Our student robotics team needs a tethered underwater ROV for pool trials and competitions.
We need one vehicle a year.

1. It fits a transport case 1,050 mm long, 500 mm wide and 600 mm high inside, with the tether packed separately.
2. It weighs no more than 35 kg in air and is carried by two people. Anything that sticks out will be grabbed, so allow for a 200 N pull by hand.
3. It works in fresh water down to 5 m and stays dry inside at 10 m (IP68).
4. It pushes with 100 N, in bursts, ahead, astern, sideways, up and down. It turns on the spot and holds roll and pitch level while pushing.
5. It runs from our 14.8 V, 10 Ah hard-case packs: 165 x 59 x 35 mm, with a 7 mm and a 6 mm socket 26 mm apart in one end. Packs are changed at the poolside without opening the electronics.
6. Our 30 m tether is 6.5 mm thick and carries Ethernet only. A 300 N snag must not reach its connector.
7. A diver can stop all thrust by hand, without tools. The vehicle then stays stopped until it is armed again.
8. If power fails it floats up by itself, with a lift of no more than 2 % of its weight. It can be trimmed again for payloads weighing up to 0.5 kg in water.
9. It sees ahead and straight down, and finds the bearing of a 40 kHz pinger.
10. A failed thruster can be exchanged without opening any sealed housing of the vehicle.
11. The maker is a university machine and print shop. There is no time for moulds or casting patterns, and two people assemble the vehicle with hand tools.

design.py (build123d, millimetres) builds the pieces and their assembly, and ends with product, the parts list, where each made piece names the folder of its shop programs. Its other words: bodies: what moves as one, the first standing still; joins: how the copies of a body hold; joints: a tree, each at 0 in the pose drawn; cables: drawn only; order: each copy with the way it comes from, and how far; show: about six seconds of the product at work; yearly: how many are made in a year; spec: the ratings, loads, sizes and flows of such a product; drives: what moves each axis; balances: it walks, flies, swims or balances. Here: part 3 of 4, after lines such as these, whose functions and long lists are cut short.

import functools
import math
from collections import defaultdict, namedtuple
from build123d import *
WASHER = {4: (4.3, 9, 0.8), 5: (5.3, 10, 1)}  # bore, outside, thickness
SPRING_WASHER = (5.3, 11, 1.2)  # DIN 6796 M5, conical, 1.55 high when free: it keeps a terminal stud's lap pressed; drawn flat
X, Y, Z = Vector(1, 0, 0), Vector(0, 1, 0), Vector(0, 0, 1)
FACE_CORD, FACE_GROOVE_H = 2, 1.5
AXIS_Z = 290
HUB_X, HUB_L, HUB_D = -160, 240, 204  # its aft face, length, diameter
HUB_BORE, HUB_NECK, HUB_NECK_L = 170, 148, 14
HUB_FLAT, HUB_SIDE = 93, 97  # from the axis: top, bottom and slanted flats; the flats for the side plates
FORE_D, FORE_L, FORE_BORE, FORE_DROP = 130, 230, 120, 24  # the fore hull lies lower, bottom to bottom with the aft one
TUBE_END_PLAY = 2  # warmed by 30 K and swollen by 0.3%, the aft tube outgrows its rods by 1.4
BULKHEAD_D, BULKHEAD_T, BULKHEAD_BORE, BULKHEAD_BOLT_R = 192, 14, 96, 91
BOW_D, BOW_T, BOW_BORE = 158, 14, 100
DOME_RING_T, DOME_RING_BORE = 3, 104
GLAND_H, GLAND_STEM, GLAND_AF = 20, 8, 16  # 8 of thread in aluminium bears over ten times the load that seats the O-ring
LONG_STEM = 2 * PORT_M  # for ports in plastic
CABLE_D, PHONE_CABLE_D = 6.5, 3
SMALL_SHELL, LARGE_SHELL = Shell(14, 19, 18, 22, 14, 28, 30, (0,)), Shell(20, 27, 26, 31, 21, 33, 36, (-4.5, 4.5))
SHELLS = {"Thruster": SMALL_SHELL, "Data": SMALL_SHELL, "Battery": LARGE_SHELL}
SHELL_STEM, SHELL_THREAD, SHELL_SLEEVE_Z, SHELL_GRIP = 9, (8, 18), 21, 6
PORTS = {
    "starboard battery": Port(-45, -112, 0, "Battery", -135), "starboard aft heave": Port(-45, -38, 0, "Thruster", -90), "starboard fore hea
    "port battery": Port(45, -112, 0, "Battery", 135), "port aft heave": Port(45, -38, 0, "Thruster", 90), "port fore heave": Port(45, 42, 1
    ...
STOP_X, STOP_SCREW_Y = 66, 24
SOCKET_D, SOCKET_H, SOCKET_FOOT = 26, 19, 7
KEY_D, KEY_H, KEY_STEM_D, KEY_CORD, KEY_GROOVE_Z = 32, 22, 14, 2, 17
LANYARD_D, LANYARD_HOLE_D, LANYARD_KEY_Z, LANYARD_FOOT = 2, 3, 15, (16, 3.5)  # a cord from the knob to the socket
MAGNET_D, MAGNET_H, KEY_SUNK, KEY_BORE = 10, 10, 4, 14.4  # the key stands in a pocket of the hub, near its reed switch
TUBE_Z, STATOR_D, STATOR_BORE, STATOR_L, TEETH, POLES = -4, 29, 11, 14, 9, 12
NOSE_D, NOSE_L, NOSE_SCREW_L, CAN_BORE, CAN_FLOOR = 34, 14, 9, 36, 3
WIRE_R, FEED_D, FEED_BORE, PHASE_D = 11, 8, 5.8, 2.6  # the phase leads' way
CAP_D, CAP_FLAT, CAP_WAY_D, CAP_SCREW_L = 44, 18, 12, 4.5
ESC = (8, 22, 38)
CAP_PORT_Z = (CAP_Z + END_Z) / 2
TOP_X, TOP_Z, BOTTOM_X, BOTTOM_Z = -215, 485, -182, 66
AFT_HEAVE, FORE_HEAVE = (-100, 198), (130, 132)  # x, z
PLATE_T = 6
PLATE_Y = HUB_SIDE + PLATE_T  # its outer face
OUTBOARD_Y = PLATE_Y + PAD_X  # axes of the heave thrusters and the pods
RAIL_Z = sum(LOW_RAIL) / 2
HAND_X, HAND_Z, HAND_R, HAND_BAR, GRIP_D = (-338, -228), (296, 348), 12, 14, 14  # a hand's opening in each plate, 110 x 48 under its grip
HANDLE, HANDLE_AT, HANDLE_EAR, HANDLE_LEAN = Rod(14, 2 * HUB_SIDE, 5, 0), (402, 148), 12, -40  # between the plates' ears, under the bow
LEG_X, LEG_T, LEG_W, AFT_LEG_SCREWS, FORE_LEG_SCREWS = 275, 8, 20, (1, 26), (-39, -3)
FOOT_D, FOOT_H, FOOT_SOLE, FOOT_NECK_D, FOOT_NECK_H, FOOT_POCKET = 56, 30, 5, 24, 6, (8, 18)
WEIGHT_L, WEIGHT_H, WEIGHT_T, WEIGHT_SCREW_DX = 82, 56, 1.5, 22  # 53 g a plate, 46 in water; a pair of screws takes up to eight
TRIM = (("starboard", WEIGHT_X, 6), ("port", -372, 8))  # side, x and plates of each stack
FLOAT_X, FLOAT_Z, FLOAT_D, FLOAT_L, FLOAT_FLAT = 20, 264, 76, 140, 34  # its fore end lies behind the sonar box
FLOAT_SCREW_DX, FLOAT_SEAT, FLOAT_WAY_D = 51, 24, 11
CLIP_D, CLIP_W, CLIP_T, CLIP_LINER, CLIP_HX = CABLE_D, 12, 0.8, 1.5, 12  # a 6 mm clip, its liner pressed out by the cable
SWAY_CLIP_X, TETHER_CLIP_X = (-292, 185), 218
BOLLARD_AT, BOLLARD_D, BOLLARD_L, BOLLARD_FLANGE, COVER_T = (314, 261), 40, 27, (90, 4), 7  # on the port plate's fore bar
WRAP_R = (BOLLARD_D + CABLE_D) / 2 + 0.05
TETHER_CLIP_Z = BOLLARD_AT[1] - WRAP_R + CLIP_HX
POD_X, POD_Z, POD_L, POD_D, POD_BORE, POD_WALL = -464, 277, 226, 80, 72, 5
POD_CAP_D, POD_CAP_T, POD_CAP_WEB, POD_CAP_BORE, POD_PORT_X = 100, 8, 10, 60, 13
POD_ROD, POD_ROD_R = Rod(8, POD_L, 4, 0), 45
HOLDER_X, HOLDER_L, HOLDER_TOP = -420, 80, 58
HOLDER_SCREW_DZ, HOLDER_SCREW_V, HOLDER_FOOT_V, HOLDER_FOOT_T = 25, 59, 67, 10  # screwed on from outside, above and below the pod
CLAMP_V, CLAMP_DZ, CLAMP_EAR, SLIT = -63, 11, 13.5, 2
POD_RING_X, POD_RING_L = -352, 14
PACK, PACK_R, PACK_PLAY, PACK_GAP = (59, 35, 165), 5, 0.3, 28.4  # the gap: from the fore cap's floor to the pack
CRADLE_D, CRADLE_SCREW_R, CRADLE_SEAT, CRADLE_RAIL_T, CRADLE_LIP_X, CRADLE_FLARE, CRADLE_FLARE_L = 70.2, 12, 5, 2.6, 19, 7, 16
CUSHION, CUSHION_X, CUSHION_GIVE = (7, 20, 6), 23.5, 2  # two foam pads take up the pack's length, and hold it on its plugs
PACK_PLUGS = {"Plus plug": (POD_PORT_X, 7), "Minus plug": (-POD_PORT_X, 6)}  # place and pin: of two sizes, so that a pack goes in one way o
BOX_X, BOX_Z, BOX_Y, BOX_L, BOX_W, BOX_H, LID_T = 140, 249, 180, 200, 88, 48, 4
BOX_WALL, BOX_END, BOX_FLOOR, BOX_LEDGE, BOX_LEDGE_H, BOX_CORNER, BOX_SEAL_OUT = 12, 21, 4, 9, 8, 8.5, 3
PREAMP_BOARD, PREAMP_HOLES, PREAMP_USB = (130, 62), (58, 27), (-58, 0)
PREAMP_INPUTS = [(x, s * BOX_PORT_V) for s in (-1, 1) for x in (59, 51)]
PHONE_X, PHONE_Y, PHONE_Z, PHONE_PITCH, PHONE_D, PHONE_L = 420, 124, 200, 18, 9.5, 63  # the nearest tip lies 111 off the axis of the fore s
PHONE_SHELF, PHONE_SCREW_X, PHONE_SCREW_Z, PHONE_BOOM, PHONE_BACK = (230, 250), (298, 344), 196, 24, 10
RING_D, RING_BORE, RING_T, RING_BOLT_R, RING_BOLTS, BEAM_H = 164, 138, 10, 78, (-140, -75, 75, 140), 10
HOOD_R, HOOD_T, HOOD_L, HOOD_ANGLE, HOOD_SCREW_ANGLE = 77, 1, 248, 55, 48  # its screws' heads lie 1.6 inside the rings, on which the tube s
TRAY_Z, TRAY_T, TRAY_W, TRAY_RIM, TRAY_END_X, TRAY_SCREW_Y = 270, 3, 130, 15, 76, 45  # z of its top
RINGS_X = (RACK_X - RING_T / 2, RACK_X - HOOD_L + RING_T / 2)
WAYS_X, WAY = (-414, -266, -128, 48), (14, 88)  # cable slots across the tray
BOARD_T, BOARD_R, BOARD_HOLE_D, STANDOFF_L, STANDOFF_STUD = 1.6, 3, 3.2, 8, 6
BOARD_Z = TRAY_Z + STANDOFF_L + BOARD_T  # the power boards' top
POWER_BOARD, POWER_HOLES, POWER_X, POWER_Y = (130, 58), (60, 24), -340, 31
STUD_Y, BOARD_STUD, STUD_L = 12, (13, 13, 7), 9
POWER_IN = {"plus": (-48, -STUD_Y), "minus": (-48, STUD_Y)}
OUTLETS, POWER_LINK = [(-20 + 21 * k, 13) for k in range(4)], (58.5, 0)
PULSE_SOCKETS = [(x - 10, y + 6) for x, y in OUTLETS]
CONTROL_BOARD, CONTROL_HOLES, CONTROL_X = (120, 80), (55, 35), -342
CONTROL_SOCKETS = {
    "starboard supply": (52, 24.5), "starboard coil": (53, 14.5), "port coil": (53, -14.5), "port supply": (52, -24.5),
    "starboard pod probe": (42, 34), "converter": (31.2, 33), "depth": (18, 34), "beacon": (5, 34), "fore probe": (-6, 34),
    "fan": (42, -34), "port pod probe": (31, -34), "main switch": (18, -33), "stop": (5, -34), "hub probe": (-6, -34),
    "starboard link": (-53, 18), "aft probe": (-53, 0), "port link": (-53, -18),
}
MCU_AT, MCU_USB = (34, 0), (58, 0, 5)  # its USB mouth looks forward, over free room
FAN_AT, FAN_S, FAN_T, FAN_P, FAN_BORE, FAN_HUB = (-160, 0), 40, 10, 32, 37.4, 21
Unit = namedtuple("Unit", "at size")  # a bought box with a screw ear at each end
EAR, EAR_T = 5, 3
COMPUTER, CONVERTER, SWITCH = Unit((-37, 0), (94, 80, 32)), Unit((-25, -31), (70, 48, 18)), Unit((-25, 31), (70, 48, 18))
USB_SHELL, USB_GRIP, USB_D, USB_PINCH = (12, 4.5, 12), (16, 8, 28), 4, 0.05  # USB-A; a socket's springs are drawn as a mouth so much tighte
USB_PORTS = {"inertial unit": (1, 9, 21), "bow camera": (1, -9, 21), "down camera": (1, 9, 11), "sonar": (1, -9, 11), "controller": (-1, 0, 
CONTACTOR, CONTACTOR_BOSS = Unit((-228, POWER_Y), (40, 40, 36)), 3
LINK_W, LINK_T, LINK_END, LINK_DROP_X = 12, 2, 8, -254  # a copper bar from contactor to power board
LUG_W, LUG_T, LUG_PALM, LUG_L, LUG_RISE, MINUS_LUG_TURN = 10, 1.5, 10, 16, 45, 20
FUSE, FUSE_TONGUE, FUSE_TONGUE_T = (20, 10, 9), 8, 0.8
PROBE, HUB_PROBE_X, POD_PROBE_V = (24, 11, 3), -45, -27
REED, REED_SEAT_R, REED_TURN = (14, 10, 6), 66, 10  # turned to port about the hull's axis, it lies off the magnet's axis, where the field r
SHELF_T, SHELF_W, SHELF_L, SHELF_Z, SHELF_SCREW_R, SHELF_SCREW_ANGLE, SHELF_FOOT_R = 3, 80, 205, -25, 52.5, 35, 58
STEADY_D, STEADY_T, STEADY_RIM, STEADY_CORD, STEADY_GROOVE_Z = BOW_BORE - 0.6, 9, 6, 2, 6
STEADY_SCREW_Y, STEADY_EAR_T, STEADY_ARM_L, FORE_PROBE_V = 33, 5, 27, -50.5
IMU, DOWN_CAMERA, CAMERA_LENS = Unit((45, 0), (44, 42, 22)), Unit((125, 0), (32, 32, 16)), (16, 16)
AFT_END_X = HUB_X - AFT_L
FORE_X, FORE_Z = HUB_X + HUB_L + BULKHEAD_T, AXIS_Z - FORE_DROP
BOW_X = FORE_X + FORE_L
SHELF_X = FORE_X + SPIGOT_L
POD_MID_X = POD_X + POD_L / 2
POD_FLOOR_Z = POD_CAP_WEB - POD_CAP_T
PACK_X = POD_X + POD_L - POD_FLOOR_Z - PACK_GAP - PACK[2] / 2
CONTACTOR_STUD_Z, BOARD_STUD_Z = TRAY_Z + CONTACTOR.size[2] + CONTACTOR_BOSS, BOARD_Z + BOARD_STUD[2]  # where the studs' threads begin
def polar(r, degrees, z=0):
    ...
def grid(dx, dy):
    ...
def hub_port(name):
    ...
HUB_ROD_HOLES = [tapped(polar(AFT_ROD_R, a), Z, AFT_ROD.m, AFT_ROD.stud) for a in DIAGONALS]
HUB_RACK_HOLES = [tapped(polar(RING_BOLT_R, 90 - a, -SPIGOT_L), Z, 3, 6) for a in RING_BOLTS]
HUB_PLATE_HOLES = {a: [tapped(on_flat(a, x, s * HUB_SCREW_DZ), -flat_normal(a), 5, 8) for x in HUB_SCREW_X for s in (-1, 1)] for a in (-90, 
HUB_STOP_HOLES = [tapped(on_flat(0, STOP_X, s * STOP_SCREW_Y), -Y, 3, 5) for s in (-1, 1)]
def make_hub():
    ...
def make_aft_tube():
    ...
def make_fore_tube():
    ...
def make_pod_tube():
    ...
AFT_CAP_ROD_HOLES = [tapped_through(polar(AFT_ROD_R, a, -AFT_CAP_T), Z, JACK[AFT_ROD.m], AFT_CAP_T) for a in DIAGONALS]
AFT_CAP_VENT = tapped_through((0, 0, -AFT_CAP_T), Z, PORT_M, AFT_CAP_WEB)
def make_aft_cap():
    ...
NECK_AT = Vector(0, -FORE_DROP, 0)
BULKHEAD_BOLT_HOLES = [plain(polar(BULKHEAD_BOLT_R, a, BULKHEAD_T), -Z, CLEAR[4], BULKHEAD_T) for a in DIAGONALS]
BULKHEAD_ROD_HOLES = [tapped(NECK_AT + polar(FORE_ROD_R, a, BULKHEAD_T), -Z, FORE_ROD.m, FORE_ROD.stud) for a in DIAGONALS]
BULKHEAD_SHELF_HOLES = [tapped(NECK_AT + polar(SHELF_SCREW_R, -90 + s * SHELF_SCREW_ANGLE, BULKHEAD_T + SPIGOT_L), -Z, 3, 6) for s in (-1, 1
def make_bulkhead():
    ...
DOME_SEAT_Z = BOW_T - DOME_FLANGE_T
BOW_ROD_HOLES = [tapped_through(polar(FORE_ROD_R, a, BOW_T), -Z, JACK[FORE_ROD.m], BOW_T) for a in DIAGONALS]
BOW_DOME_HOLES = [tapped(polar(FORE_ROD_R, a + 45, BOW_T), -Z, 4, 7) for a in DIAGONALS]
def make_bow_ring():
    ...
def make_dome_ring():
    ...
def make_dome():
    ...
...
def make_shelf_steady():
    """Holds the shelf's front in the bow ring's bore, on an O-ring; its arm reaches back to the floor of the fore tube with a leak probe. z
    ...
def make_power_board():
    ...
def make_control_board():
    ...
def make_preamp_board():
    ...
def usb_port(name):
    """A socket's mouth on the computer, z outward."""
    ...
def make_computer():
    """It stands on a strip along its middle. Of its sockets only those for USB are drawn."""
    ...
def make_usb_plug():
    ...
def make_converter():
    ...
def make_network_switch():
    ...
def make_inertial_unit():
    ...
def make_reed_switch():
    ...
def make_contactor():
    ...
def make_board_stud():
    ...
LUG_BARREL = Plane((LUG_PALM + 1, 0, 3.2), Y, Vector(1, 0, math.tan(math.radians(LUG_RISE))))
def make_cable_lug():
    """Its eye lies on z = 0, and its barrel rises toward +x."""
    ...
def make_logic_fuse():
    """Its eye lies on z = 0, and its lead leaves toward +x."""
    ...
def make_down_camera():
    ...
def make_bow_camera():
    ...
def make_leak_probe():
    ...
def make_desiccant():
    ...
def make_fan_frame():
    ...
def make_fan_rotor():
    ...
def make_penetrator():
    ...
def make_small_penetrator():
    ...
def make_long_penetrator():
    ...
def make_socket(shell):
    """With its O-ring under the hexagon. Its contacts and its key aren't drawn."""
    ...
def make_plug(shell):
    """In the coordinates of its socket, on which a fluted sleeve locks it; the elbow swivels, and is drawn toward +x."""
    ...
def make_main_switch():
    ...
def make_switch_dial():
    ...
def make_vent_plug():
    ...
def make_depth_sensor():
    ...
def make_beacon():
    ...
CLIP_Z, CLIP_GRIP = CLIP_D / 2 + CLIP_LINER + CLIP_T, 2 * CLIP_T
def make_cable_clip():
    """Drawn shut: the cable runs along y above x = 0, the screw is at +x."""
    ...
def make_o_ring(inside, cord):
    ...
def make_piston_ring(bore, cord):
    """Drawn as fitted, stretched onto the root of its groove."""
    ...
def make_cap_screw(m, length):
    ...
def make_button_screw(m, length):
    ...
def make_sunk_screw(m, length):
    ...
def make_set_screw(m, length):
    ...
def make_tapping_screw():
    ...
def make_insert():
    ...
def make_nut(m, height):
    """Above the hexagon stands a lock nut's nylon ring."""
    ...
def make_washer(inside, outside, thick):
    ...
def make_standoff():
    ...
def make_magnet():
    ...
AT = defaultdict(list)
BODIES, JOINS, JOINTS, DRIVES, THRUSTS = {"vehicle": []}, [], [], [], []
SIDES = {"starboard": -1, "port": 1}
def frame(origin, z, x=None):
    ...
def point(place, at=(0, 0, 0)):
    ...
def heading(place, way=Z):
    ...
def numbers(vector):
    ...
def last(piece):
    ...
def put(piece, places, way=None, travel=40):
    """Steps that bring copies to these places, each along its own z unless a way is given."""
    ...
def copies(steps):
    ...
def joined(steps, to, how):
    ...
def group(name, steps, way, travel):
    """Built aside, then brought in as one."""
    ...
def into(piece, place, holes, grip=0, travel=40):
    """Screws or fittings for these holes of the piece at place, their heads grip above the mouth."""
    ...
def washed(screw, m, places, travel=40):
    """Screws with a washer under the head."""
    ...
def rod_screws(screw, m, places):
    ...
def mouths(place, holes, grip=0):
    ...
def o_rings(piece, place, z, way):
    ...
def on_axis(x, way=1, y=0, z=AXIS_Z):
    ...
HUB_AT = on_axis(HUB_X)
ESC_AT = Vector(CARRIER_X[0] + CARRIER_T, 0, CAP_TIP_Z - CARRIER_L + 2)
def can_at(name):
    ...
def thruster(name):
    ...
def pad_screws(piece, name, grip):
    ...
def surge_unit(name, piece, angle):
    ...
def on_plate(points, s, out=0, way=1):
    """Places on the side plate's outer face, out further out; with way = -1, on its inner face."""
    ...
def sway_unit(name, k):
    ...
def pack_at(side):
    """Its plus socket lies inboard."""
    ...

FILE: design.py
def pod_floor(side, way):
    """On the floor of a pod's fore or aft cap, z inward."""
    return on_axis(POD_MID_X + way * (POD_L / 2 - POD_FLOOR_Z), -way, SIDES[side] * OUTBOARD_Y, POD_Z)


def pod_end(side, way):
    """The fore cap has the cradle, the pack's two plugs and cables and a leak probe; the aft one a vent, and a relief valve in case the pack gasses."""
    floor = pod_floor(side, way)
    place = floor * Pos(0, 0, -POD_FLOOR_Z)
    fittings, inner, reach = (["Penetrator"] * 2, "Pack cradle", POD_L) if way > 0 else (["Vent plug", "Relief valve"], "Pack stop", 60)
    steps = put("Pod cap", place) + o_rings("O-ring 66x3", place, 0, 1) + [step for piece, port in zip(fittings, POD_CAP_PORTS) for step in into(piece, place, [port])]
    steps += put(inner, floor) + into("Cap screw M3x10", place, POD_CAP_CRADLE_HOLES, CRADLE_SEAT, reach)
    if way > 0:  # the plugs are bonded while they stand in a pack, so that they line up with its sockets
        for name, (x, _) in PACK_PLUGS.items():
            steps += joined(put(name, pack_at(side) * frame((x, 0, PACK[2] / 2 + PACK_PLAY), -Z), travel=reach), last(inner), "glue")
        steps += joined(put("Leak probe", floor * Pos(0, POD_PROBE_V, PACK_GAP), travel=reach), last(inner), "glue")
    else:
        steps += joined(put("Cushion", [floor * Pos(s * CUSHION_X, 0, PACK_STOP_L) for s in (-1, 1)]), last(inner), "glue")
    return group(f"{side} pod {'fore' if way > 0 else 'aft'} end", steps, way * X, reach), mouths(place, POD_CAP_ROD_HOLES)


def pod(side):
    s = SIDES[side]
    on_pod = lambda x: frame((x, s * OUTBOARD_Y, POD_Z), s * X, s * Y)
    holder = on_pod(HOLDER_X)
    steps = put("Pod tube", on_axis(POD_X + TUBE_END_PLAY / 2, 1, s * OUTBOARD_Y, POD_Z)) + put("Pod ring", on_pod(POD_RING_X), -X, 150)
    steps += joined(put("Pod holder", holder, -X, 110), last("Pod tube"), "clamp")
    across = lambda u, way: [holder * frame((u, CLAMP_V, e * CLAMP_DZ), way) for e in (-1, 1)]
    steps += put("Washer M4", across(-CLAMP_EAR, -X), travel=15) + washed("Cap screw M4x35", 4, across(CLAMP_EAR, X), 60) + put("Lock nut M4", across(-CLAMP_EAR - WASHER[4][2], -X), travel=15)
    end, seats = pod_end(side, 1)
    steps += end + put("Pod rod", [on_axis(POD_X, 1, s * OUTBOARD_Y, POD_Z + e * POD_ROD_R) for e in (-1, 1)], -X, 250) + rod_screws("Cap screw M4x20", 4, seats)
    steps += put("Button screw M3x16", holder * frame((0, HOLDER_TOP, 0), Y), travel=20)
    pack = put("Battery pack", pack_at(side))
    pack += joined(put("Pull loop", pack_at(side) * Pos(0, 0, -PACK[2] / 2), -X, 60), last("Battery pack"), "glue")
    end, seats = pod_end(side, -1)
    steps += group(side + " pack", pack, -X, 220) + end + rod_screws("Cap screw M4x20", 4, seats)
    return group(side + " pod", steps, s * Y, 30) + put("Button screw M4x16", on_plate(PLATE_POD, s, HOLDER_FOOT_T), travel=110)


BOX_AT = frame((BOX_X, -BOX_Y, BOX_Z), -Y, X)
PREAMP_Z = BOX_FLOOR + BOX_LEDGE_H


def sonar():
    steps = put("Sonar box", BOX_AT) + into("Small penetrator", BOX_AT, BOX_PHONE_PORTS) + into("Long penetrator", BOX_AT, [BOX_CABLE_PORT])
    steps += put("Preamp board", BOX_AT * Pos(0, 0, PREAMP_Z), travel=50) + into("Button screw M3x8", BOX_AT, BOX_BOARD_HOLES, BOARD_T, 50)
    steps += put("Lid seal", BOX_AT * Pos(0, 0, BOX_H - FACE_GROOVE_H / 2)) + put("Sonar lid", BOX_AT * Pos(0, 0, BOX_H)) + into("Button screw M3x10", BOX_AT, BOX_LID_HOLES, LID_T)
    steps += into("Box post", BOX_AT, BOX_POST_HOLES)
    return group("sonar box", steps, -Y, 120) + put("Sunk screw M5x14", on_plate(PLATE_POSTS, -1, way=-1))


def hydrophones():
    array = put("Hydrophone holder", frame((0, -PLATE_Y, 0), -Y, X))
    array += joined(put("Hydrophone", [Pos(x, y, PHONE_Z) for x, y in PHONES], -Z), last("Hydrophone holder"), "glue")
    return group("hydrophone array", array, -Y, 30) + put("Button screw M4x16", on_plate(PLATE_PHONES, -1, PHONE_BACK))


def clips():
    """On the port plate: two inside for the sway thrusters' cables, one outside for the tether; and the tether's bollard, whose cover goes on over the turns."""
    steps = []
    for (x, z), way in zip(PLATE_CLIPS, (-1, -1, 1)):
        steps += put("Cable clip", frame((x, PLATE_Y if way > 0 else HUB_SIDE, z - CLIP_HX), way * Y, Z)) + put("Button screw M5x8", on_plate([(x, z)], 1, CLIP_GRIP, way))
    foot = frame((BOLLARD_AT[0], PLATE_Y, BOLLARD_AT[1]), Y, X)
    steps += put("Bollard", foot) + put("Bollard cover", foot * Pos(0, 0, BOLLARD_L))
    return steps + put("Cap screw M5x40", on_plate(PLATE_BOLLARD, 1, BOLLARD_L + COVER_T), travel=50)


def facing(x, z, s, thickness, out=0):
    """A flat piece whose inner face lies so far out from the side plate's outer one."""
    return frame((x, s * (PLATE_Y + out) + thickness * (s > 0), z), -Y, X)


def trim_stack(s, x, plates):
    steps = [step for k in range(plates) for step in put("Trim weight", facing(x, RAIL_Z, s, WEIGHT_T, k * WEIGHT_T), s * Y, 20)]
    steps += put("Cap screw M5x30", on_plate(weight_points(x), s, plates * WEIGHT_T)) + put("Washer M5", on_plate(weight_points(x), s, way=-1), travel=25)
    return steps + put("Lock nut M5", on_plate(weight_points(x), s, WASHER[5][2], -1), travel=25)


def side_unit(side):
    s = SIDES[side]
    steps = put("Side plate", facing(0, 0, s, PLATE_T, -PLATE_T))
    grip = put("Grip", on_axis(sum(HAND_X) / 2, 1, s * (PLATE_Y - PLATE_T / 2), HAND_Z[1]))
    steps += joined([{"put": copies(grip), "path": [[0, 0, -HAND_BAR], [0, 20 * s, 0]]}], last("Side plate"), "glue")
    for end, at in (("aft", AFT_HEAVE), ("fore", FORE_HEAVE)):
        steps += thruster(f"{side} {end} heave") + pad_screws("Cap screw M3x12", f"{side} {end} heave", PLATE_T)
    steps += pod(side)
    for leg, x, screws in (("Aft leg" if s < 0 else "Port aft leg", -LEG_X, PLATE_LEGS[0]), ("Fore leg", LEG_X, PLATE_LEGS[1])):
        sole = Pos(x, s * (PLATE_Y + LEG_T / 2), 0)
        steps += put(leg, facing(x, 0, s, LEG_T), s * Y, 20) + put("Cap screw M5x14", on_plate(screws, s, LEG_T), travel=20)
        steps += put("Foot", sole, -Z) + put("Cap screw M4x20", sole * frame((0, 0, FOOT_POCKET[1]), -Z))
    steps += [step for where, x, plates in TRIM if where == side for step in trim_stack(s, x, plates)]
    steps += put("Float", frame((FLOAT_X, s * (PLATE_Y + FLOAT_FLAT), FLOAT_Z), X, s * Y), s * Y, 10) + washed("Cap screw M5x30", 5, on_plate(PLATE_FLOAT, s, FLOAT_SEAT), 80)
    steps += sonar() if s < 0 else clips()
    return group(side + " side", steps, s * Y, 60) + into("Cap screw M5x14", HUB_AT, HUB_PLATE_HOLES[90 * s], PLATE_T, 20)


def bow_handle():
    steps = put("Bow handle", frame((HANDLE_AT[0], -HUB_SIDE, HANDLE_AT[1]), Y), X)
    return steps + [step for s in SIDES.values() for step in put("Cap screw M5x14", on_plate([HANDLE_AT], s), travel=20)]


def unit_on(piece, unit, place, mirror=1, screw="Button screw M3x6"):
    """A bought unit and its two screws, on the face that place gives."""
    at = place * Pos(unit.at[0], mirror * unit.at[1], 0)
    return put(piece, at) + put(screw, [at * Pos(s * (unit.size[0] / 2 + EAR), 0, EAR_T) for s in (-1, 1)])


ON_TRAY, UNDER_TRAY = Pos(0, 0, TRAY_Z), frame((0, 0, TRAY_Z - TRAY_T), -Z, X)
CONTROL_AT = UNDER_TRAY * Pos(CONTROL_X, 0, STANDOFF_L)
REED_AT = Pos(STOP_X, 0, AXIS_Z) * Rot(-REED_TURN, 0, 0) * frame(Z * REED_SEAT_R, Z, Y)
AFT_PROBE = frame((RINGS_X[1] + RING_T / 2, 0, AXIS_Z - (RING_D + RING_BORE) / 4), X, Y)  # water trims the stern down, and runs to it
HUB_PROBE = Pos(HUB_PROBE_X, 0, AXIS_Z - math.sqrt((HUB_BORE / 2) ** 2 - (PROBE[1] / 2) ** 2))


def power_at(side):
    """A power board, its studs forward."""
    return frame((POWER_X, SIDES[side] * POWER_Y, TRAY_Z + STANDOFF_L), Z, -X)


def live_stud(side):
    """The contactor's stud that comes from the pack."""
    return Pos(CONTACTOR.at[0], SIDES[side] * POWER_Y - STUD_Y, CONTACTOR_STUD_Z)


def board_stud(side, pole):
    return power_at(side) * Pos(*POWER_IN[pole], BOARD_T)


def lug_at(side, pole):
    if pole == "plus":
        return live_stud(side) * Pos(0, 0, FUSE_TONGUE_T)
    return board_stud(side, pole) * Pos(0, 0, BOARD_STUD[2]) * Rot(0, 0, 180 + MINUS_LUG_TURN)


def usb_at(name):
    return ON_TRAY * Pos(*COMPUTER.at) * usb_port(name).location


def usb_plugs(*names):
    return joined(put("USB plug", [usb_at(name) for name in names], travel=16), "Computer-1", "press")


def terminal_nuts(places):
    """Nuts on the studs that carry a pack's current, each on a spring washer."""
    return put("Spring washer M5", places, travel=20) + put("Nut M5", [place * Pos(0, 0, SPRING_WASHER[2]) for place in places], travel=20)


def supply(side):
    """A power board, its contactor and the link between them."""
    s = SIDES[side]
    board = put("Power board", power_at(side))
    board += joined(put("Board stud", [board_stud(side, pole) for pole in POWER_IN]), last("Power board"), "solder")
    steps = group(side + " power board", board, Z, 20) + unit_on("Contactor", CONTACTOR, ON_TRAY, s)
    link = Pos(0, s * POWER_Y + STUD_Y, 0)
    return steps + put("Bus link", link, travel=20) + terminal_nuts([link * Pos(x, 0, z + LINK_T) for x, z in zip(LINK_X, LINK_Z)])


def pack_terminals(side):
    steps = put("Logic fuse", live_stud(side) * Rot(0, 0, 180), travel=20) + put("Cable lug", [lug_at(side, pole) for pole in POWER_IN], travel=20)
    return steps + terminal_nuts([lug_at(side, pole) * Pos(0, 0, LUG_T) for pole in POWER_IN])

def aft_rack():
    on_tray = lambda points, z=0, face=ON_TRAY: [face * Pos(x, y, z) for x, y in points]
    steps = put("Tray", ON_TRAY * Pos(0, 0, -TRAY_T)) + put("Rack ring", on_axis(RINGS_X[0]), -X, 260) + put("Tapping screw", on_tray(TRAY_RING_SCREWS[0]), travel=15)
    steps += put("Standoff M3x8", on_tray(POWER_STANDOFFS) + on_tray(CONTROL_STANDOFFS, 0, UNDER_TRAY), travel=20)
    steps += supply("starboard") + supply("port") + put("Control board", CONTROL_AT, travel=20)
    steps += put("Button screw M3x6", on_tray(POWER_STANDOFFS, STANDOFF_L + BOARD_T) + on_tray(CONTROL_STANDOFFS, STANDOFF_L + BOARD_T, UNDER_TRAY), travel=20)
    steps += unit_on("Computer", COMPUTER, ON_TRAY) + usb_plugs("controller")
    steps += unit_on("Converter", CONVERTER, UNDER_TRAY, -1) + unit_on("Network switch", SWITCH, UNDER_TRAY, -1)
    fan = put("Fan frame", on_tray([FAN_AT]))
    fan[0]["put"] += copies(put("Fan rotor", on_tray([FAN_AT])))
    BODIES["fan"] = [last("Fan rotor")]
    JOINTS.append({"name": "fan", "type": "hinge", "on": "vehicle", "moves": "fan", "at": [*FAN_AT, TRAY_Z], "axis": [0, 0, 1]})
    steps += fan + put("Cap screw M3x14", on_tray(around(FAN_AT, FAN_P / 2, FAN_P / 2), FAN_T))
    steps += joined(put("Desiccant", UNDER_TRAY * Pos(CONTACTOR.at[0], 0, 0)), last("Tray"), "glue")
    steps += put("Switch gate", on_axis(STOP_X, z=TRAY_Z), Z) + put("Tapping screw", on_tray(TRAY_GATE_SCREWS, 0, UNDER_TRAY))
    steps += unit_on("Reed switch", Unit((0, 0), REED), REED_AT, screw="Tapping screw")
    steps = group("aft rack", steps, -X, 280) + into("Cap screw M3x16", HUB_AT, HUB_RACK_HOLES, RING_T) + pack_terminals("starboard") + pack_terminals("port")
    steps += put("Rack ring", on_axis(RINGS_X[1]), -X) + put("Tapping screw", on_tray(TRAY_RING_SCREWS[1]), travel=15) + joined(put("Leak probe", AFT_PROBE), last("Rack ring"), "glue")
    hood = on_axis(sum(RINGS_X) / 2)
    return steps + put("Hood", hood, Z) + put("Tapping screw", [hood * frame(polar(HOOD_R + HOOD_T, 90 + a, z), polar(1, 90 + a)) for a, z in grid(HOOD_SCREW_ANGLE, (HOOD_L - RING_T) / 2)])


def aft_hull():
    cap = on_axis(AFT_END_X)
    steps = put("Aft tube", cap * Pos(0, 0, TUBE_END_PLAY / 2), -X, 320) + into("Aft tie rod", HUB_AT, HUB_ROD_HOLES)
    lid = put("Aft cap", cap) + o_rings("O-ring 162x3", cap, 0, 1) + into("Vent plug", cap, [AFT_CAP_VENT])
    return steps + group("aft cap", lid, -X, 40) + rod_screws("Cap screw M5x22", 5, mouths(cap, AFT_CAP_ROD_HOLES))


SHELF_AT, STEADY_AT = Pos(SHELF_X, 0, FORE_Z), on_axis(SHELF_X + SHELF_L, z=FORE_Z)
FORE_PROBE = STEADY_AT * frame((0, FORE_PROBE_V, -STEADY_ARM_L), -Z, X)  # water trims the bow down, and runs to it


def fore_hull():
    wall, bow = on_axis(HUB_X + HUB_L), on_axis(BOW_X, z=FORE_Z)
    steps = put("Bulkhead", wall) + o_rings("O-ring 162x3", wall, 0, -1) + o_rings("O-ring 113x3", wall * Location(NECK_AT), BULKHEAD_T, 1)
    steps = usb_plugs(*[name for name, (end, *_) in USB_PORTS.items() if end > 0]) + group("bulkhead", steps, X, 40) + into("Cap screw M4x22", wall, BULKHEAD_BOLT_HOLES)
    top = SHELF_AT * Pos(0, 0, SHELF_Z)
    shelf = put("Camera shelf", SHELF_AT) + unit_on("Inertial unit", IMU, top) + unit_on("Down camera", DOWN_CAMERA, top)
    shelf += unit_on("Bow camera", DOWN_CAMERA._replace(at=(0, 0)), STEADY_AT)
    steady = put("Shelf steady", STEADY_AT) + put("O-ring 95x2", STEADY_AT * Pos(0, 0, STEADY_GROOVE_Z))
    steady += joined(put("Leak probe", FORE_PROBE), last("Shelf steady"), "glue")
    shelf += group("shelf steady", steady, X, 70) + put("Button screw M3x8", [STEADY_AT * Pos(s * STEADY_SCREW_Y, 0, STEADY_EAR_T) for s in (-1, 1)])
    steps += group("camera shelf", shelf, X, 20) + into("Button screw M3x8", wall, BULKHEAD_SHELF_HOLES, SHELF_T)
    steps += put("Fore tube", on_axis(FORE_X + TUBE_END_PLAY / 2, z=FORE_Z), X, 280) + into("Fore tie rod", wall, BULKHEAD_ROD_HOLES)
    steps += group("bow ring", put("Bow ring", bow) + o_rings("O-ring 113x3", bow, 0, -1), X, 70)
    steps += put("O-ring 109x2", bow * Pos(0, 0, DOME_SEAT_Z - FACE_GROOVE_H / 2)) + put("Dome", bow * Pos(0, 0, DOME_SEAT_Z)) + put("Dome ring", bow * Pos(0, 0, BOW_T), travel=60)
    return steps + rod_screws("Cap screw M4x30", 4, mouths(bow, BOW_ROD_HOLES, DOME_RING_T)) + into("Cap screw M4x10", bow, BOW_DOME_HOLES, DOME_RING_T)


def port_at(name):
    """On a hub port, z outward and x the way its plug's cable leaves."""
    hole, port = hub_port(name), PORTS[name]
    toward = polar(1, port.heading)
    return HUB_AT * frame(hole.at, -hole.along, polar(toward.Y, -port.angle, toward.X))


def hub_plugs():
    """Those under the hub come in from the side, below the plate."""
    steps = []
    for name, port in PORTS.items():
        if port.fitting in SHELLS:
            plug = put(port.fitting + " plug", port_at(name), travel=15)
            steps += [{"put": copies(plug), "path": [[0, 0, -30], [0, math.copysign(200, point(port_at(name)).Y), 0]]}] if port.angle == 180 else plug
    return steps


def hub_fittings():
    """The sockets' leads get their plugs and lugs while the hub is bare, and are long enough to hang out of its aft end."""
    fitted = {name: put(port.fitting + " socket" * (port.fitting in SHELLS), port_at(name))[0] for name, port in PORTS.items()}
    switch = AT["Main switch"][0]
    BODIES["dial"] = copies(put("Main switch dial", switch))
    fitted["main switch"]["put"] += BODIES["dial"]
    JOINTS.append({"name": "main switch", "type": "hinge", "on": "vehicle", "moves": "dial", "at": numbers(point(switch)), "axis": numbers(heading(switch))})  # its stops are inside it
    steps = joined(put("Leak probe", HUB_PROBE), "Hub-1", "glue") + list(fitted.values()) + o_rings("O-ring 162x3", HUB_AT, 0, -1)
    socket = frame((STOP_X, 0, AXIS_Z + HUB_FLAT), Z, Y)
    steps += put("Stop socket", socket) + into("Cap screw M3x12", HUB_AT, HUB_STOP_HOLES, SOCKET_FOOT)
    at = socket * Pos(0, 0, -KEY_SUNK)
    key = put("Stop key", at) + put("O-ring 11x2", at * Pos(0, 0, KEY_GROOVE_Z), -Z)
    key += joined(put("Magnet", at, -Z), last("Stop key"), "glue")
    BODIES["stop key"] = copies(key)
    JOINTS.append({"name": "stop key", "type": "slide", "on": "vehicle", "moves": "stop key", "at": numbers(point(at)), "axis": [0, 0, 1], "range": [0, 30],
                   "comes_out": True, "holds_by": [last("O-ring 11x2"), last("Stop socket")]})
    return steps + group("stop key", key, Z, 30)


ORDER = [{"put": copies(put("Hub", HUB_AT))}, *hub_fittings(), *aft_rack(), *fore_hull(), *aft_hull(), *side_unit("starboard"), *side_unit("port"), *bow_handle(),
         *surge_unit("top surge", "Top pylon", 0), *surge_unit("bottom surge", "Bottom pylon", 180), *sway_unit("aft sway", 0), *sway_unit("fore sway", 1), *hydrophones(), *hub_plugs()]


# ================================================================ cables
def run(d, colour, *points, ease=1.5):
    """A cable along these corners, each rounded to three diameters or, where there is room."""
    points = [Vector(p) for p in points]
    ways = [(b - a).normalized() for a, b in zip(points, points[1:])]
    legs = [(b - a).length for a, b in zip(points, points[1:])]
    least = [0, *[3 * d * math.tan(math.radians(u.get_angle(v)) / 2) for u, v in zip(ways, ways[1:])], 0]
    room = [leg / max(a + b, 1e-6) for leg, a, b in zip(legs, least, least[1:])]
    through = [(points[0], ways[0])]
    for k in range(1, len(ways)):
        reach = least[k] * min(ease, room[k - 1], room[k])
        through += [(points[k] - ways[k - 1] * reach, ways[k - 1]), (points[k] + ways[k] * reach, ways[k])]
    through.append((points[-1], ways[-1]))
    kept = [a for a, b in zip(through, through[1:]) if (b[0] - a[0]).length > 0.5] + through[-1:]
    return {"d": d, "finish": f"{colour} rubber", "through": [["vehicle", numbers(p), numbers(way)] for p, way in kept]}


def leads(d, colours, *points):
    """Single wires side by side along these corners."""
    points, wires = [Vector(p) for p in points], []
    ways = [(b - a).normalized() for a, b in zip(points, points[1:])]
    for k, colour in enumerate(colours):
        aside = heading(frame((0, 0, 0), ways[0]), polar(0.51 * d / math.sin(math.pi / len(colours)), 360 * k / len(colours)))
        corners = [points[0] + aside]
        for corner, u, v in zip(points[1:], ways, ways[1:]):
            mitre = aside.dot(v) / (1 + u.dot(v))
            corners.append(corner + aside - u * mitre)
            aside -= (u + v) * mitre
        wires.append(run(d, colour, *corners, points[-1] + aside))
    return wires


LEAD_D, PAIR = 5.5, ("red", "black")  # the three leads of a thruster's socket lie in one sleeve
LANE_Y, LANE_Z, LANE_PITCH, PACK_LANE_Z = 6, 328, 6.5, 331  # over the tray: the thrusters' leads, one above the other, and the packs'
LOOM_Z, LOOM_PITCH, EDGE_Y = 232, 4, TRAY_W / 2 + 7  # under it: the control board's leads side by side; the gap beside it
LOW_Z, NEAR_Z = TRAY_Z - TRAY_T - 10, TRAY_Z - 30  # plugs of the units under the tray; short leads under the control board
AFT_WAY, MID_WAY, HUB_WAY, FORE_WAY = WAYS_X


def port_point(name, out, across=0):
    """On a hub port's axis, out above its flat, or so far across from it."""
    return point(port_at(name), (0, 0, out)) + heading(HUB_AT, polar(across, -PORTS[name].angle))


def inward(name, depth, across=0):
    """From the stem of a hub's fitting to a corner this far under its flat."""
    return port_point(name, -SHELL_STEM if PORTS[name].fitting in SHELLS else -GLAND_STEM, across), port_point(name, -depth, across)


def whip(name, lead, k=0):
    """A corner before a hub plug, and the cable's end in it."""
    shell = SHELLS[PORTS[name].fitting]
    return [point(port_at(name), (shell.tail + out, shell.cables[k], shell.axis)) for out in (lead, -SHELL_GRIP)]


def rise(board, socket, z):
    """A socket on a board, and the point straight above or below it at z."""
    foot = point(board, (*socket, BOARD_T))
    return foot, Vector(foot.X, foot.Y, z)


def control(name, z):
    return rise(CONTROL_AT, CONTROL_SOCKETS[name], z)


def loom(name, lane, x):
    """From a socket of the control board forward in its lane, as far as x."""
    foot, low = control(name, LOOM_Z)
    return foot, low, (low.X, lane * LOOM_PITCH, LOOM_Z), (x, lane * LOOM_PITCH, LOOM_Z)


def to_the_roof(name, lane, x, port, *by):
    """Out of the loom at x, and up past the tray's edge to a port."""
    y = math.copysign(EDGE_Y, lane)
    return *loom(name, lane, x), (x, y, LOW_Z - 5), (x, y, TRAY_Z + 40), *by, *inward(port, 20)[::-1]


def face(unit, way, y, z):
    """A point on the end of a unit on the tray."""
    return Vector(unit.at[0] + way * unit.size[0] / 2, y, z)


def thruster_cables(name, outside, inside, side, outlet):
    """Supply and pulse from an outlet of a power board to the hub's socket and from its plug to the can, three leads to the controller, and the phases to the stator.
    The boards' plugs, and the slack for drawing plugs and cap, aren't drawn."""
    can, seal = can_at(name), CAP_FLAT - GLAND_STEM + 3
    on_can = lambda *corners: [point(can, corner) for corner in corners]
    pads, feed = ESC_AT + Vector(ESC[0], 0, ESC[2] - 6), polar(WIRE_R, 135)
    cores = [run(d, colour, *on_can((seal, y, CAP_PORT_Z + dz), (pads.X + 1.2, y, CAP_PORT_Z + dz), (pads.X + 1.2, y, pads.Z)), ease=1.1)
             for d, colour, y, dz in ((2.6, "red", -1.4, -0.6), (2.6, "black", 1.4, -0.6), (1.2, "white", 0, 1.6))]
    phases = leads(PHASE_D, ("blue", "green", "white"), *on_can((pads.X - 4.5, feed.Y - 1, ESC_AT.Z), (pads.X - 4.5, feed.Y - 1, ESC_AT.Z - 3), feed + Z * (ESC_AT.Z - 12), feed + Z * (STATOR_L + 2.5)))
    jacket = run(CABLE_D, "black", *on_can((seal, 0, CAP_PORT_Z), (CAP_FLAT + GLAND_H + 21.5, 0, CAP_PORT_Z)), *outside, ease=1.1)
    board, y, z = power_at(side), SIDES[side] * LANE_Y, LANE_Z + outlet * LANE_PITCH
    foot, top = rise(board, OUTLETS[outlet], z)
    lead = run(LEAD_D, "black", *inside, (Vector(inside[-1]).X - 40, y, z), (top.X + 40, y, z), top, foot, ease=1.1)
    pulse = run(1.2, "white", *rise(board, OUTLETS[outlet], BOARD_Z + 22), *rise(board, PULSE_SOCKETS[outlet], BOARD_Z + 22)[::-1])  # the third core, led on to its own socket
    return [jacket, lead, pulse, *cores, *phases]


def round_the_tray(name, s, x):
    """From a port in the hub's floor up past the tray's edge, at x."""
    return *inward(name, 30), (x, s * EDGE_Y, LOW_Z - 9), (x, s * EDGE_Y, TRAY_Z + 46)


def battery_cables(side):
    """10 mm2 from the pack to the hub's plug, each with a pilot core for the pod's leak probe; and from the socket to the contactor and to the power board."""
    s, name, floor, cables = SIDES[side], side + " battery", pod_floor(side, 1), []
    for e, pole in ((-1, "plus"), (1, "minus")):
        y, cup = s * (OUTBOARD_Y + e * POD_PORT_X), PACK_X + PACK[2] / 2 + PACK_PLAY + 8
        cables.append(run(CABLE_D, "black", (cup, y, POD_Z), (POD_X + POD_L + POD_CAP_T + GLAND_H + 32 + 8 * e, y, POD_Z), *whip(name, 24, e * s < 0), ease=1.5))
        x = -s * e * POD_PORT_X
        cables.append(run(1, "blue", *[point(floor, p) for p in ((x, -CABLE_D / 2, 5), (x, POD_PROBE_V + 7.5, 5), (x, POD_PROBE_V + 7.5, PACK_GAP + 1.5), (0.8 * x, POD_PROBE_V + PROBE[1] / 2, PACK_GAP + 1.5))]))
        barrel = lug_at(side, pole) * LUG_BARREL.location
        end, way = point(barrel, (0, 0, LUG_L - SHELL_GRIP)), heading(barrel)
        bend = end + way * (PACK_LANE_Z - end.Z) / way.Z
        stem, under = inward(name, 40, 4.5 * e)
        cables.append(run(CABLE_D, "red" if e < 0 else "black", stem, under, (HUB_X - 5, bend.Y, bend.Z), bend, end, ease=1.1))
    return cables


def logic_cables(side):
    """From the fuse on the live stud and from the minus stud to the control board; from there to the contactor's coil, and to the power board's link."""
    s, fuse = SIDES[side], point(live_stud(side), (-FUSE_TONGUE - FUSE[0], 0, FUSE[2] / 2))
    minus, (x, y) = point(board_stud(side, "minus"), (-BOARD_STUD[0] / 2, 0, 4)), CONTROL_SOCKETS[side + " supply"]
    coil = face(CONTACTOR, -1, s * POWER_Y - 4, TRAY_Z + 12)
    link = rise(power_at(side), POWER_LINK, BOARD_Z + 24)
    return [run(2.4, "red", fuse, (MID_WAY + 2, fuse.Y, fuse.Z), (MID_WAY + 2, fuse.Y + 2, LOW_Z), (MID_WAY + 2, -y - 2, NEAR_Z - 2), *rise(CONTROL_AT, (x, y + 2), NEAR_Z - 2)[::-1]),
            run(2.4, "black", minus, (MID_WAY - 3, minus.Y, minus.Z), (MID_WAY - 3, minus.Y + 2, LOW_Z + 4), (MID_WAY - 3, 2 - y, NEAR_Z + 2), *rise(CONTROL_AT, (x, y - 2), NEAR_Z + 2)[::-1]),
            *leads(1.3, PAIR, coil, (MID_WAY + 5, coil.Y, coil.Z), (MID_WAY + 5, coil.Y, LOW_Z + 4), (MID_WAY + 5, s * 12, NEAR_Z + 4), *control(side + " coil", NEAR_Z + 4)[::-1]),
            run(3, "white", *link, (AFT_WAY - 3, link[1].Y, link[1].Z), (AFT_WAY - 3, link[1].Y, NEAR_Z - 2), *control(side + " link", NEAR_Z - 2)[::-1])]


def heave_cables(side):
    s, aft, fore = SIDES[side], f"{side} aft heave", f"{side} fore heave"
    return (thruster_cables(aft, whip(aft, 12), inward(aft, 30), side, 3 if s > 0 else 2)
            + thruster_cables(fore, [(FORE_HEAVE[0] + 60, s * 122, 322), *whip(fore, 40)], inward(fore, 28), side, 2 if s > 0 else 1))


CLIP_Y, SWAY_CLIP_Z = HUB_SIDE - CLIP_Z, RAIL_Z - CLIP_HX
TETHER_AT = Vector(TETHER_CLIP_X, PLATE_Y + CLIP_Z, TETHER_CLIP_Z - CLIP_HX)
SHELF_TOP = FORE_Z + SHELF_Z


def usb(name, lead, *rest):
    """From a plug in the computer."""
    return run(USB_D, "grey", point(usb_at(name), (0, 0, USB_GRIP[2])), point(usb_at(name), (0, 0, USB_GRIP[2] + lead)), *rest)


def down_to(unit, y, z):
    """The last two corners of a cable to a unit on the camera shelf."""
    return (SHELF_X + unit.at[0], y, z), (SHELF_X + unit.at[0], y, SHELF_TOP + unit.size[2])


def hydrophone_cable(k):
    hole, (x, y) = BOX_PHONE_PORTS[k], PHONES[(1, 0, 3, 2)[k]]
    at, pad = point(BOX_AT, hole.at), point(BOX_AT, (*PREAMP_INPUTS[k], PREAMP_Z + BOARD_T))
    inside = [pad + Vector(10, -4, 0), pad + Vector(0, -1, 0)] if k % 2 == 0 else [Vector(pad.X, at.Y, at.Z), pad]
    return run(PHONE_CABLE_D, "grey", (x, y, PHONE_Z + PHONE_L), (x, y, PHONE_Z + PHONE_L + 12 + 4 * k), at + X * 62, at - X * (BOX_END + 1), *inside, ease=3)


def tether():
    """From its plug through the clip, twice round the bollard, and up toward the surface. It ends in the water, without its surface box."""
    rise_angle, steps, first = 66, 18, PLATE_Y + BOLLARD_FLANGE[1] + CABLE_D / 2 + 0.2
    wrap = []
    for k in range(1, steps + 1):
        angle = (720 + rise_angle) * k / steps
        way = polar(1, angle)
        wrap.append((Vector(BOLLARD_AT[0] + WRAP_R * way.Y, first + (CABLE_D + 0.3) * angle / 360, BOLLARD_AT[1] - WRAP_R * way.X), Vector(way.X, 0, way.Y)))
    end, way = wrap.pop()
    cable = run(CABLE_D, "black", *whip("tether", 0)[::-1], whip("tether", 40)[0], (135, 106, 360), TETHER_AT - X * 60, TETHER_AT - X * 8, TETHER_AT + X * 20, (BOLLARD_AT[0] - 50, first, TETHER_AT.Z), (BOLLARD_AT[0], first, TETHER_AT.Z), ease=8)
    cable["through"] += [["vehicle", numbers(p), numbers(along)] for p, along in wrap] + run(CABLE_D, "black", end, end + way * 165, (460, end.Y, 560), (505, end.Y, 700), ease=8)["through"]
    return cable


def lanyard():
    """Knotted through the stop key's knob and the socket's foot."""
    knob, (y, z) = Vector(STOP_X, 0, AXIS_Z + HUB_FLAT - KEY_SUNK + KEY_EYE.at.Z), LANYARD_FOOT
    foot = Vector(STOP_X, y, AXIS_Z + HUB_FLAT + z)
    cord = run(LANYARD_D, "black", knob - X * KEY_D / 2, knob + X * 50, foot + X * 50, foot - X * SOCKET_D / 2, ease=3)
    for place in cord["through"][:2]:
        place[0] = "stop key"
    return cord


SONAR_AT, PROBE_PAIR = point(BOX_AT, BOX_CABLE_PORT.at), ("blue", "black")
# Supply rails
#   14.8 V thrust, 88 A a side at most: each pack - bullet plugs (130 and 150 A) - 10 mm2 cable (120 A) - wet-mate connector (120 A) - contactor (120 A) - copper link -
#     power board (110 A) - four outlets with 25 A fuses - wet-mate connectors (30 A). The pack's own 100 A fuse is the weakest link, so no limit in software is needed.
#     Starboard: top surge, fore sway and both starboard heave thrusters. Port: bottom surge, aft sway and both port heave thrusters.
#     Each motor draws 22 A at most through its own 30 A controller, in its can.
#   14.8 V logic, 3 A, from whichever pack is fuller: a 5 A fuse on each contactor's live stud - a diode on the control board - main switch - converter, 5 V regulator and coils.
#   12 V, 3 A: converter - computer and network switch. 5 V USB: computer - cameras, inertial unit, preamplifier.
#   5 V, 0.4 A: the control board's regulator - microcontroller, fan, beacon, depth sensor, and five leak probes: aft hull, hub, fore hull and both pods.
# Signals: the microcontroller's eight pulses go by two link cables to the power boards, and on in the thrusters' cables.
#   Tether - network switch - computer - USB - microcontroller. No motor has a brake or an encoder.
# Stop: the key's reed switch and the microcontroller's transistor lie in series with both contactors' coils. Once the key has been out, the transistor stays off until it is armed again.
CABLES = [
    *thruster_cables("top surge", [(TOP_X + CAP_PORT_Z, 50, 411), *whip("top surge", 22)], inward("top surge", 32), "starboard", 3),
    *thruster_cables("bottom surge", whip("bottom surge", 27), round_the_tray("bottom surge", 1, 20), "port", 1),
    *thruster_cables("aft sway", [(SWAY_CLIP_X[0] - 36, CLIP_Y, SWAY_CLIP_Z), (SWAY_CLIP_X[0] + 30, CLIP_Y, SWAY_CLIP_Z), (-200, 74, 174), *whip("aft sway", 40)], round_the_tray("aft sway", 1, -70), "port", 0),
    *thruster_cables("fore sway", [(SWAY_CLIP_X[1] + 36, CLIP_Y, SWAY_CLIP_Z), (SWAY_CLIP_X[1] - 24, CLIP_Y, SWAY_CLIP_Z), *whip("fore sway", 40)], round_the_tray("fore sway", -1, 24), "starboard", 0),
    *[cable for side in SIDES for cable in heave_cables(side) + battery_cables(side) + logic_cables(side)],
    tether(), lanyard(),
    run(4, "blue", *inward("tether", 30), (FORE_WAY, 36, 330), (FORE_WAY, 36, LOW_Z), face(SWITCH, 1, 40, LOW_Z)),
    # Sonar
    run(CABLE_D, "black", SONAR_AT + X * (LONG_STEM - 3), SONAR_AT - X * 44, (SONAR_AT.X - 44, -190, 298), *whip("sonar", 30), ease=1.1),
    run(3, "grey", SONAR_AT + X * (LONG_STEM - 3), SONAR_AT + X * 42, point(BOX_AT, (*PREAMP_USB, PREAMP_Z + BOARD_T))),
    usb("sonar", 13, (51, -46, 294), (10, -50, 304), *inward("sonar", 34)[::-1]),
    *[hydrophone_cable(k) for k in range(4)],
    # Cameras and inertial unit
    usb("inertial unit", 60, *down_to(IMU, 9, TRAY_Z + 21)),
    usb("down camera", 50, (SHELF_X + 20, -1, FORE_Z + 15), *down_to(DOWN_CAMERA, -1, FORE_Z + 15)),
    usb("bow camera", 220, (SHELF_X + SHELF_L - 22, 0, FORE_Z), (SHELF_X + SHELF_L, 0, FORE_Z)),
    # 12 V, network, and the computer's cable to the microcontroller
    *leads(1.8, PAIR, *loom("converter", -4, -92), (-80, -42, LOW_Z), face(CONVERTER, -1, -42, LOW_Z)),
    *leads(1.8, ("yellow", "black"), face(CONVERTER, -1, -22, LOW_Z), (HUB_WAY, -22, LOW_Z), (HUB_WAY, -22, TRAY_Z + 15), face(COMPUTER, -1, -22, TRAY_Z + 15)),
    *leads(1.3, ("yellow", "black"), face(CONVERTER, -1, -12, LOW_Z), face(CONVERTER, -1, -12, LOW_Z) - X * 14, face(SWITCH, -1, 12, LOW_Z) - X * 14, face(SWITCH, -1, 12, LOW_Z)),
    run(3.6, "blue", face(SWITCH, -1, 22, LOW_Z), (HUB_WAY, 22, LOW_Z), (HUB_WAY, 22, TRAY_Z + 15), face(COMPUTER, -1, 22, TRAY_Z + 15)),
    usb("controller", 16, (HUB_WAY, 0, point(CONTROL_AT, MCU_USB).Z - BOARD_T), point(CONTROL_AT, MCU_USB) - Z * BOARD_T),
    # The control board's loom
    *leads(1, PAIR, *loom("fan", 5, HUB_WAY - 14), (HUB_WAY, 12, LOW_Z), (HUB_WAY, 12, TRAY_Z + 4), (FAN_AT[0] + FAN_S / 2, 12, TRAY_Z + 4)),
    *leads(1.3, ("orange", "orange"), *loom("stop", 2, FORE_WAY), (FORE_WAY, 26, LOW_Z), (FORE_WAY, 26, 320), *[point(REED_AT, (0, aft, REED[2] / 2)) for aft in (STOP_X - FORE_WAY, REED[1] / 2)]),
    *leads(1.8, ("red", "red"), *to_the_roof("main switch", 3, 0, "main switch")),
    *leads(1.3, PAIR, *to_the_roof("beacon", -2, 12, "beacon")),
    *leads(1, (*PAIR, "green", "white"), *loom("depth", -3, PORTS["depth"].x), *inward("depth", 22)[::-1]),
    *[wire for side, lane in (("starboard", -5), ("port", 4)) for wire in leads(1, PROBE_PAIR, *to_the_roof(side + " pod probe", lane, -100, side + " battery", port_point(side + " battery", -20) + X * 12))],
    *leads(1, PROBE_PAIR, *loom("hub probe", 0, HUB_PROBE_X), point(HUB_PROBE, (0, 0, PROBE[2]))),
    *leads(1, PROBE_PAIR, *control("aft probe", point(AFT_PROBE).Z), point(AFT_PROBE, (0, 0, PROBE[2]))),
    *leads(1, PROBE_PAIR, *loom("fore probe", -1, 50), (90, -20, 250), (SHELF_X + 8, -30, SHELF_TOP + 9), (SHELF_X + 20, -45, SHELF_TOP + 6), (SHELF_X + 40, -44, SHELF_TOP - 8),
           point(FORE_PROBE, (0, 0, 16)), point(FORE_PROBE, (0, 0, PROBE[2]))),
]


def placed(piece, solid):
    return [place * solid for place in AT[piece]]


if __name__ == "__main__":
    assembly = Compound(children=[
        *placed("Hub", make_hub()),  # Hub
        *placed("Aft tube", make_aft_tube()),  # Aft tube
        *placed("Fore tube", make_fore_tube()),  # Fore tube
        *placed("Aft cap", make_aft_cap()),  # Aft cap
        *placed("Bulkhead", make_bulkhead()),  # Bulkhead
        *placed("Bow ring", make_bow_ring()),  # Bow ring
        *placed("Dome ring", make_dome_ring()),  # Dome ring
        *placed("Aft tie rod", make_aft_rod()),  # Aft tie rod
        *placed("Fore tie rod", make_fore_rod()),  # Fore tie rod
        *placed("Stop key", make_stop_key()),  # Stop key
        *placed("Stop socket", make_stop_socket()),  # Stop socket
        *placed("Duct", make_duct()),  # Duct
        *placed("Motor base", make_motor_base()),  # Motor base
        *placed("Right propeller", make_right_propeller()),  # Right propeller
        *placed("Left propeller", make_left_propeller()),  # Left propeller
        *placed("Shaft", make_shaft()),  # Shaft
        *placed("Collar", make_collar()),  # Collar
        *placed("Can", make_can()),  # Can
        *placed("End cap", make_end_cap()),  # End cap
        *placed("Controller carrier", make_carrier()),  # Controller carrier
        *placed("Top pylon", make_top_pylon()),  # Top pylon
        *placed("Bottom pylon", make_bottom_pylon()),  # Bottom pylon
        *placed("Side plate", make_side_plate()),  # Side plate
        *placed("Bow handle", make_bow_handle()),  # Bow handle
        *placed("Aft leg", make_aft_leg()),  # Aft leg
        *placed("Port aft leg", make_aft_leg()),  # Port aft leg
        *placed("Fore leg", make_fore_leg()),  # Fore leg
        *placed("Foot", make_foot()),  # Foot
        *placed("Cross bar", make_cross_bar()),  # Cross bar
        *placed("Trim weight", make_trim_weight()),  # Trim weight
        *placed("Float", make_float()),  # Float
        *placed("Bollard", make_bollard()),  # Bollard
        *placed("Bollard cover", make_bollard_cover()),  # Bollard cover
        *placed("Pod tube", make_pod_tube()),  # Pod tube
        *placed("Pod cap", make_pod_cap()),  # Pod cap
        *placed("Pod rod", make_pod_rod()),  # Pod rod
        *placed("Pack cradle", make_pack_cradle()),  # Pack cradle
        *placed("Pack stop", make_pack_stop()),  # Pack stop
        *placed("Pod holder", make_pod_holder()),  # Pod holder
        *placed("Pod ring", make_pod_ring()),  # Pod ring
        *placed("Sonar box", make_sonar_box()),  # Sonar box
        *placed("Sonar lid", make_sonar_lid()),  # Sonar lid
        *placed("Box post", make_box_post()),  # Box post
        *placed("Hydrophone holder", make_hydrophone_holder()),  # Hydrophone holder
        *placed("Rack ring", make_rack_ring()),  # Rack ring
        *placed("Hood", make_hood()),  # Hood
        *placed("Tray", make_tray()),  # Tray
        *placed("Bus link", make_bus_link()),  # Bus link
        *placed("Switch gate", make_switch_gate()),  # Switch gate
        *placed("Camera shelf", make_camera_shelf()),  # Camera shelf
        *placed("Shelf steady", make_shelf_steady()),  # Shelf steady
        *placed("Power board", make_power_board()),  # Power board
        *placed("Control board", make_control_board()),  # Control board
        *placed("Preamp board", make_preamp_board()),  # Preamp board
        *placed("Dome", make_dome()),  # Dome
        *placed("Stator", make_stator()),  # Stator
        *placed("Rotor", make_rotor()),  # Rotor
        *placed("Sleeve bearing", make_sleeve()),  # Sleeve bearing
        *placed("Speed controller", make_speed_controller()),  # Speed controller
        *placed("Feed-through", make_feed_through()),  # Feed-through
        *placed("Penetrator", make_penetrator()),  # Penetrator
        *placed("Small penetrator", make_small_penetrator()),  # Small penetrator
        *placed("Thruster socket", make_socket(SMALL_SHELL)),  # Thruster socket
        *placed("Thruster plug", make_plug(SMALL_SHELL)),  # Thruster plug

        *placed("Data socket", make_socket(SMALL_SHELL)),  # Data socket
        *placed("Data plug", make_plug(SMALL_SHELL)),  # Data plug
        *placed("Battery socket", make_socket(LARGE_SHELL)),  # Battery socket
        *placed("Battery plug", make_plug(LARGE_SHELL)),  # Battery plug
        *placed("Vent plug", make_vent_plug()),  # Vent plug
        *placed("Relief valve", make_vent_plug()),  # Relief valve
        *placed("Depth sensor", make_depth_sensor()),  # Depth sensor
        *placed("Beacon", make_beacon()),  # Beacon
        *placed("Battery pack", make_pack()),  # Battery pack
        *placed("Plus plug", make_pack_plug("Plus plug")),  # Plus plug
        *placed("Minus plug", make_pack_plug("Minus plug")),  # Minus plug
        *placed("Cushion", make_cushion()),  # Cushion
        *placed("Pull loop", make_pull_loop()),  # Pull loop
        *placed("Main switch", make_main_switch()),  # Main switch
        *placed("Main switch dial", make_switch_dial()),  # Main switch dial
        *placed("Long penetrator", make_long_penetrator()),  # Long penetrator
        *placed("Computer", make_computer()),  # Computer
        *placed("USB plug", make_usb_plug()),  # USB plug
        *placed("Converter", make_converter()),  # Converter
        *placed("Network switch", make_network_switch()),  # Network switch
        *placed("Contactor", make_contactor()),  # Contactor
        *placed("Board stud", make_board_stud()),  # Board stud
        *placed("Cable lug", make_cable_lug()),  # Cable lug
        *placed("Logic fuse", make_logic_fuse()),  # Logic fuse
        *placed("Reed switch", make_reed_switch()),  # Reed switch
        *placed("Inertial unit", make_inertial_unit()),  # Inertial unit
        *placed("Down camera", make_down_camera()),  # Down camera
        *placed("Bow camera", make_bow_camera()),  # Bow camera
        *placed("Hydrophone", make_hydrophone()),  # Hydrophone
        *placed("Leak probe", make_leak_probe()),  # Leak probe
        *placed("Desiccant", make_desiccant()),  # Desiccant
        *placed("Fan frame", make_fan_frame()),  # Fan frame
        *placed("Fan rotor", make_fan_rotor()),  # Fan rotor
        *placed("Cable clip", make_cable_clip()),  # Cable clip
        *placed("Grip", make_grip()),  # Grip
        *placed("Lid seal", make_lid_seal()),  # Lid seal
        *placed("Standoff M3x8", make_standoff()),  # Standoff M3x8
        *placed("Button screw M3x10", make_button_screw(3, 10)),  # Button screw M3x10
        *placed("Button screw M3x16", make_button_screw(3, 16)),  # Button screw M3x16
        *placed("Button screw M3x6", make_button_screw(3, 6)),  # Button screw M3x6
        *placed("Button screw M3x8", make_button_screw(3, 8)),  # Button screw M3x8
        *placed("Button screw M4x16", make_button_screw(4, 16)),  # Button screw M4x16
        *placed("Button screw M5x8", make_button_screw(5, 8)),  # Button screw M5x8
        *placed("Cap screw M3x10", make_cap_screw(3, 10)),  # Cap screw M3x10
        *placed("Cap screw M3x12", make_cap_screw(3, 12)),  # Cap screw M3x12
        *placed("Cap screw M3x14", make_cap_screw(3, 14)),  # Cap screw M3x14
        *placed("Cap screw M3x16", make_cap_screw(3, 16)),  # Cap screw M3x16
        *placed("Cap screw M4x10", make_cap_screw(4, 10)),  # Cap screw M4x10
        *placed("Cap screw M4x14", make_cap_screw(4, 14)),  # Cap screw M4x14
        *placed("Cap screw M4x20", make_cap_screw(4, 20)),  # Cap screw M4x20
        *placed("Cap screw M4x22", make_cap_screw(4, 22)),  # Cap screw M4x22
        *placed("Cap screw M4x30", make_cap_screw(4, 30)),  # Cap screw M4x30
        *placed("Cap screw M4x35", make_cap_screw(4, 35)),  # Cap screw M4x35
        *placed("Cap screw M5x14", make_cap_screw(5, 14)),  # Cap screw M5x14
        *placed("Cap screw M5x22", make_cap_screw(5, 22)),  # Cap screw M5x22
        *placed("Cap screw M5x30", make_cap_screw(5, 30)),  # Cap screw M5x30
        *placed("Cap screw M5x40", make_cap_screw(5, 40)),  # Cap screw M5x40
        *placed("Insert M3", make_insert()),  # Insert M3
        *placed("Lock nut M4", make_nut(4, 5)),  # Lock nut M4
        *placed("Lock nut M5", make_nut(5, 6.2)),  # Lock nut M5
        *placed("Nut M5", make_nut(5, 4.7)),  # Nut M5
        *placed("Magnet", make_magnet()),  # Magnet
        *placed("O-ring 109x2", make_o_ring(109, 2)),  # O-ring 109x2
        *placed("O-ring 11x2", make_o_ring(11, 2)),  # O-ring 11x2
        *placed("O-ring 113x3", make_piston_ring(FORE_BORE, 3)),  # O-ring 113x3
        *placed("O-ring 162x3", make_piston_ring(HUB_BORE, 3)),  # O-ring 162x3
        *placed("O-ring 32x2", make_piston_ring(CAN_BORE, 2)),  # O-ring 32x2
        *placed("O-ring 66x3", make_piston_ring(POD_BORE, 3)),  # O-ring 66x3
        *placed("O-ring 95x2", make_piston_ring(BOW_BORE, STEADY_CORD)),  # O-ring 95x2
        *placed("Set screw M3x4", make_set_screw(3, 4)),  # Set screw M3x4
        *placed("Sunk screw M3x10", make_sunk_screw(3, 10)),  # Sunk screw M3x10
        *placed("Sunk screw M3x8", make_sunk_screw(3, 8)),  # Sunk screw M3x8
        *placed("Sunk screw M5x14", make_sunk_screw(5, 14)),  # Sunk screw M5x14
        *placed("Tapping screw", make_tapping_screw()),  # Tapping screw
        *placed("Washer M4", make_washer(*WASHER[4])),  # Washer M4
        *placed("Washer M5", make_washer(*WASHER[5])),  # Washer M5
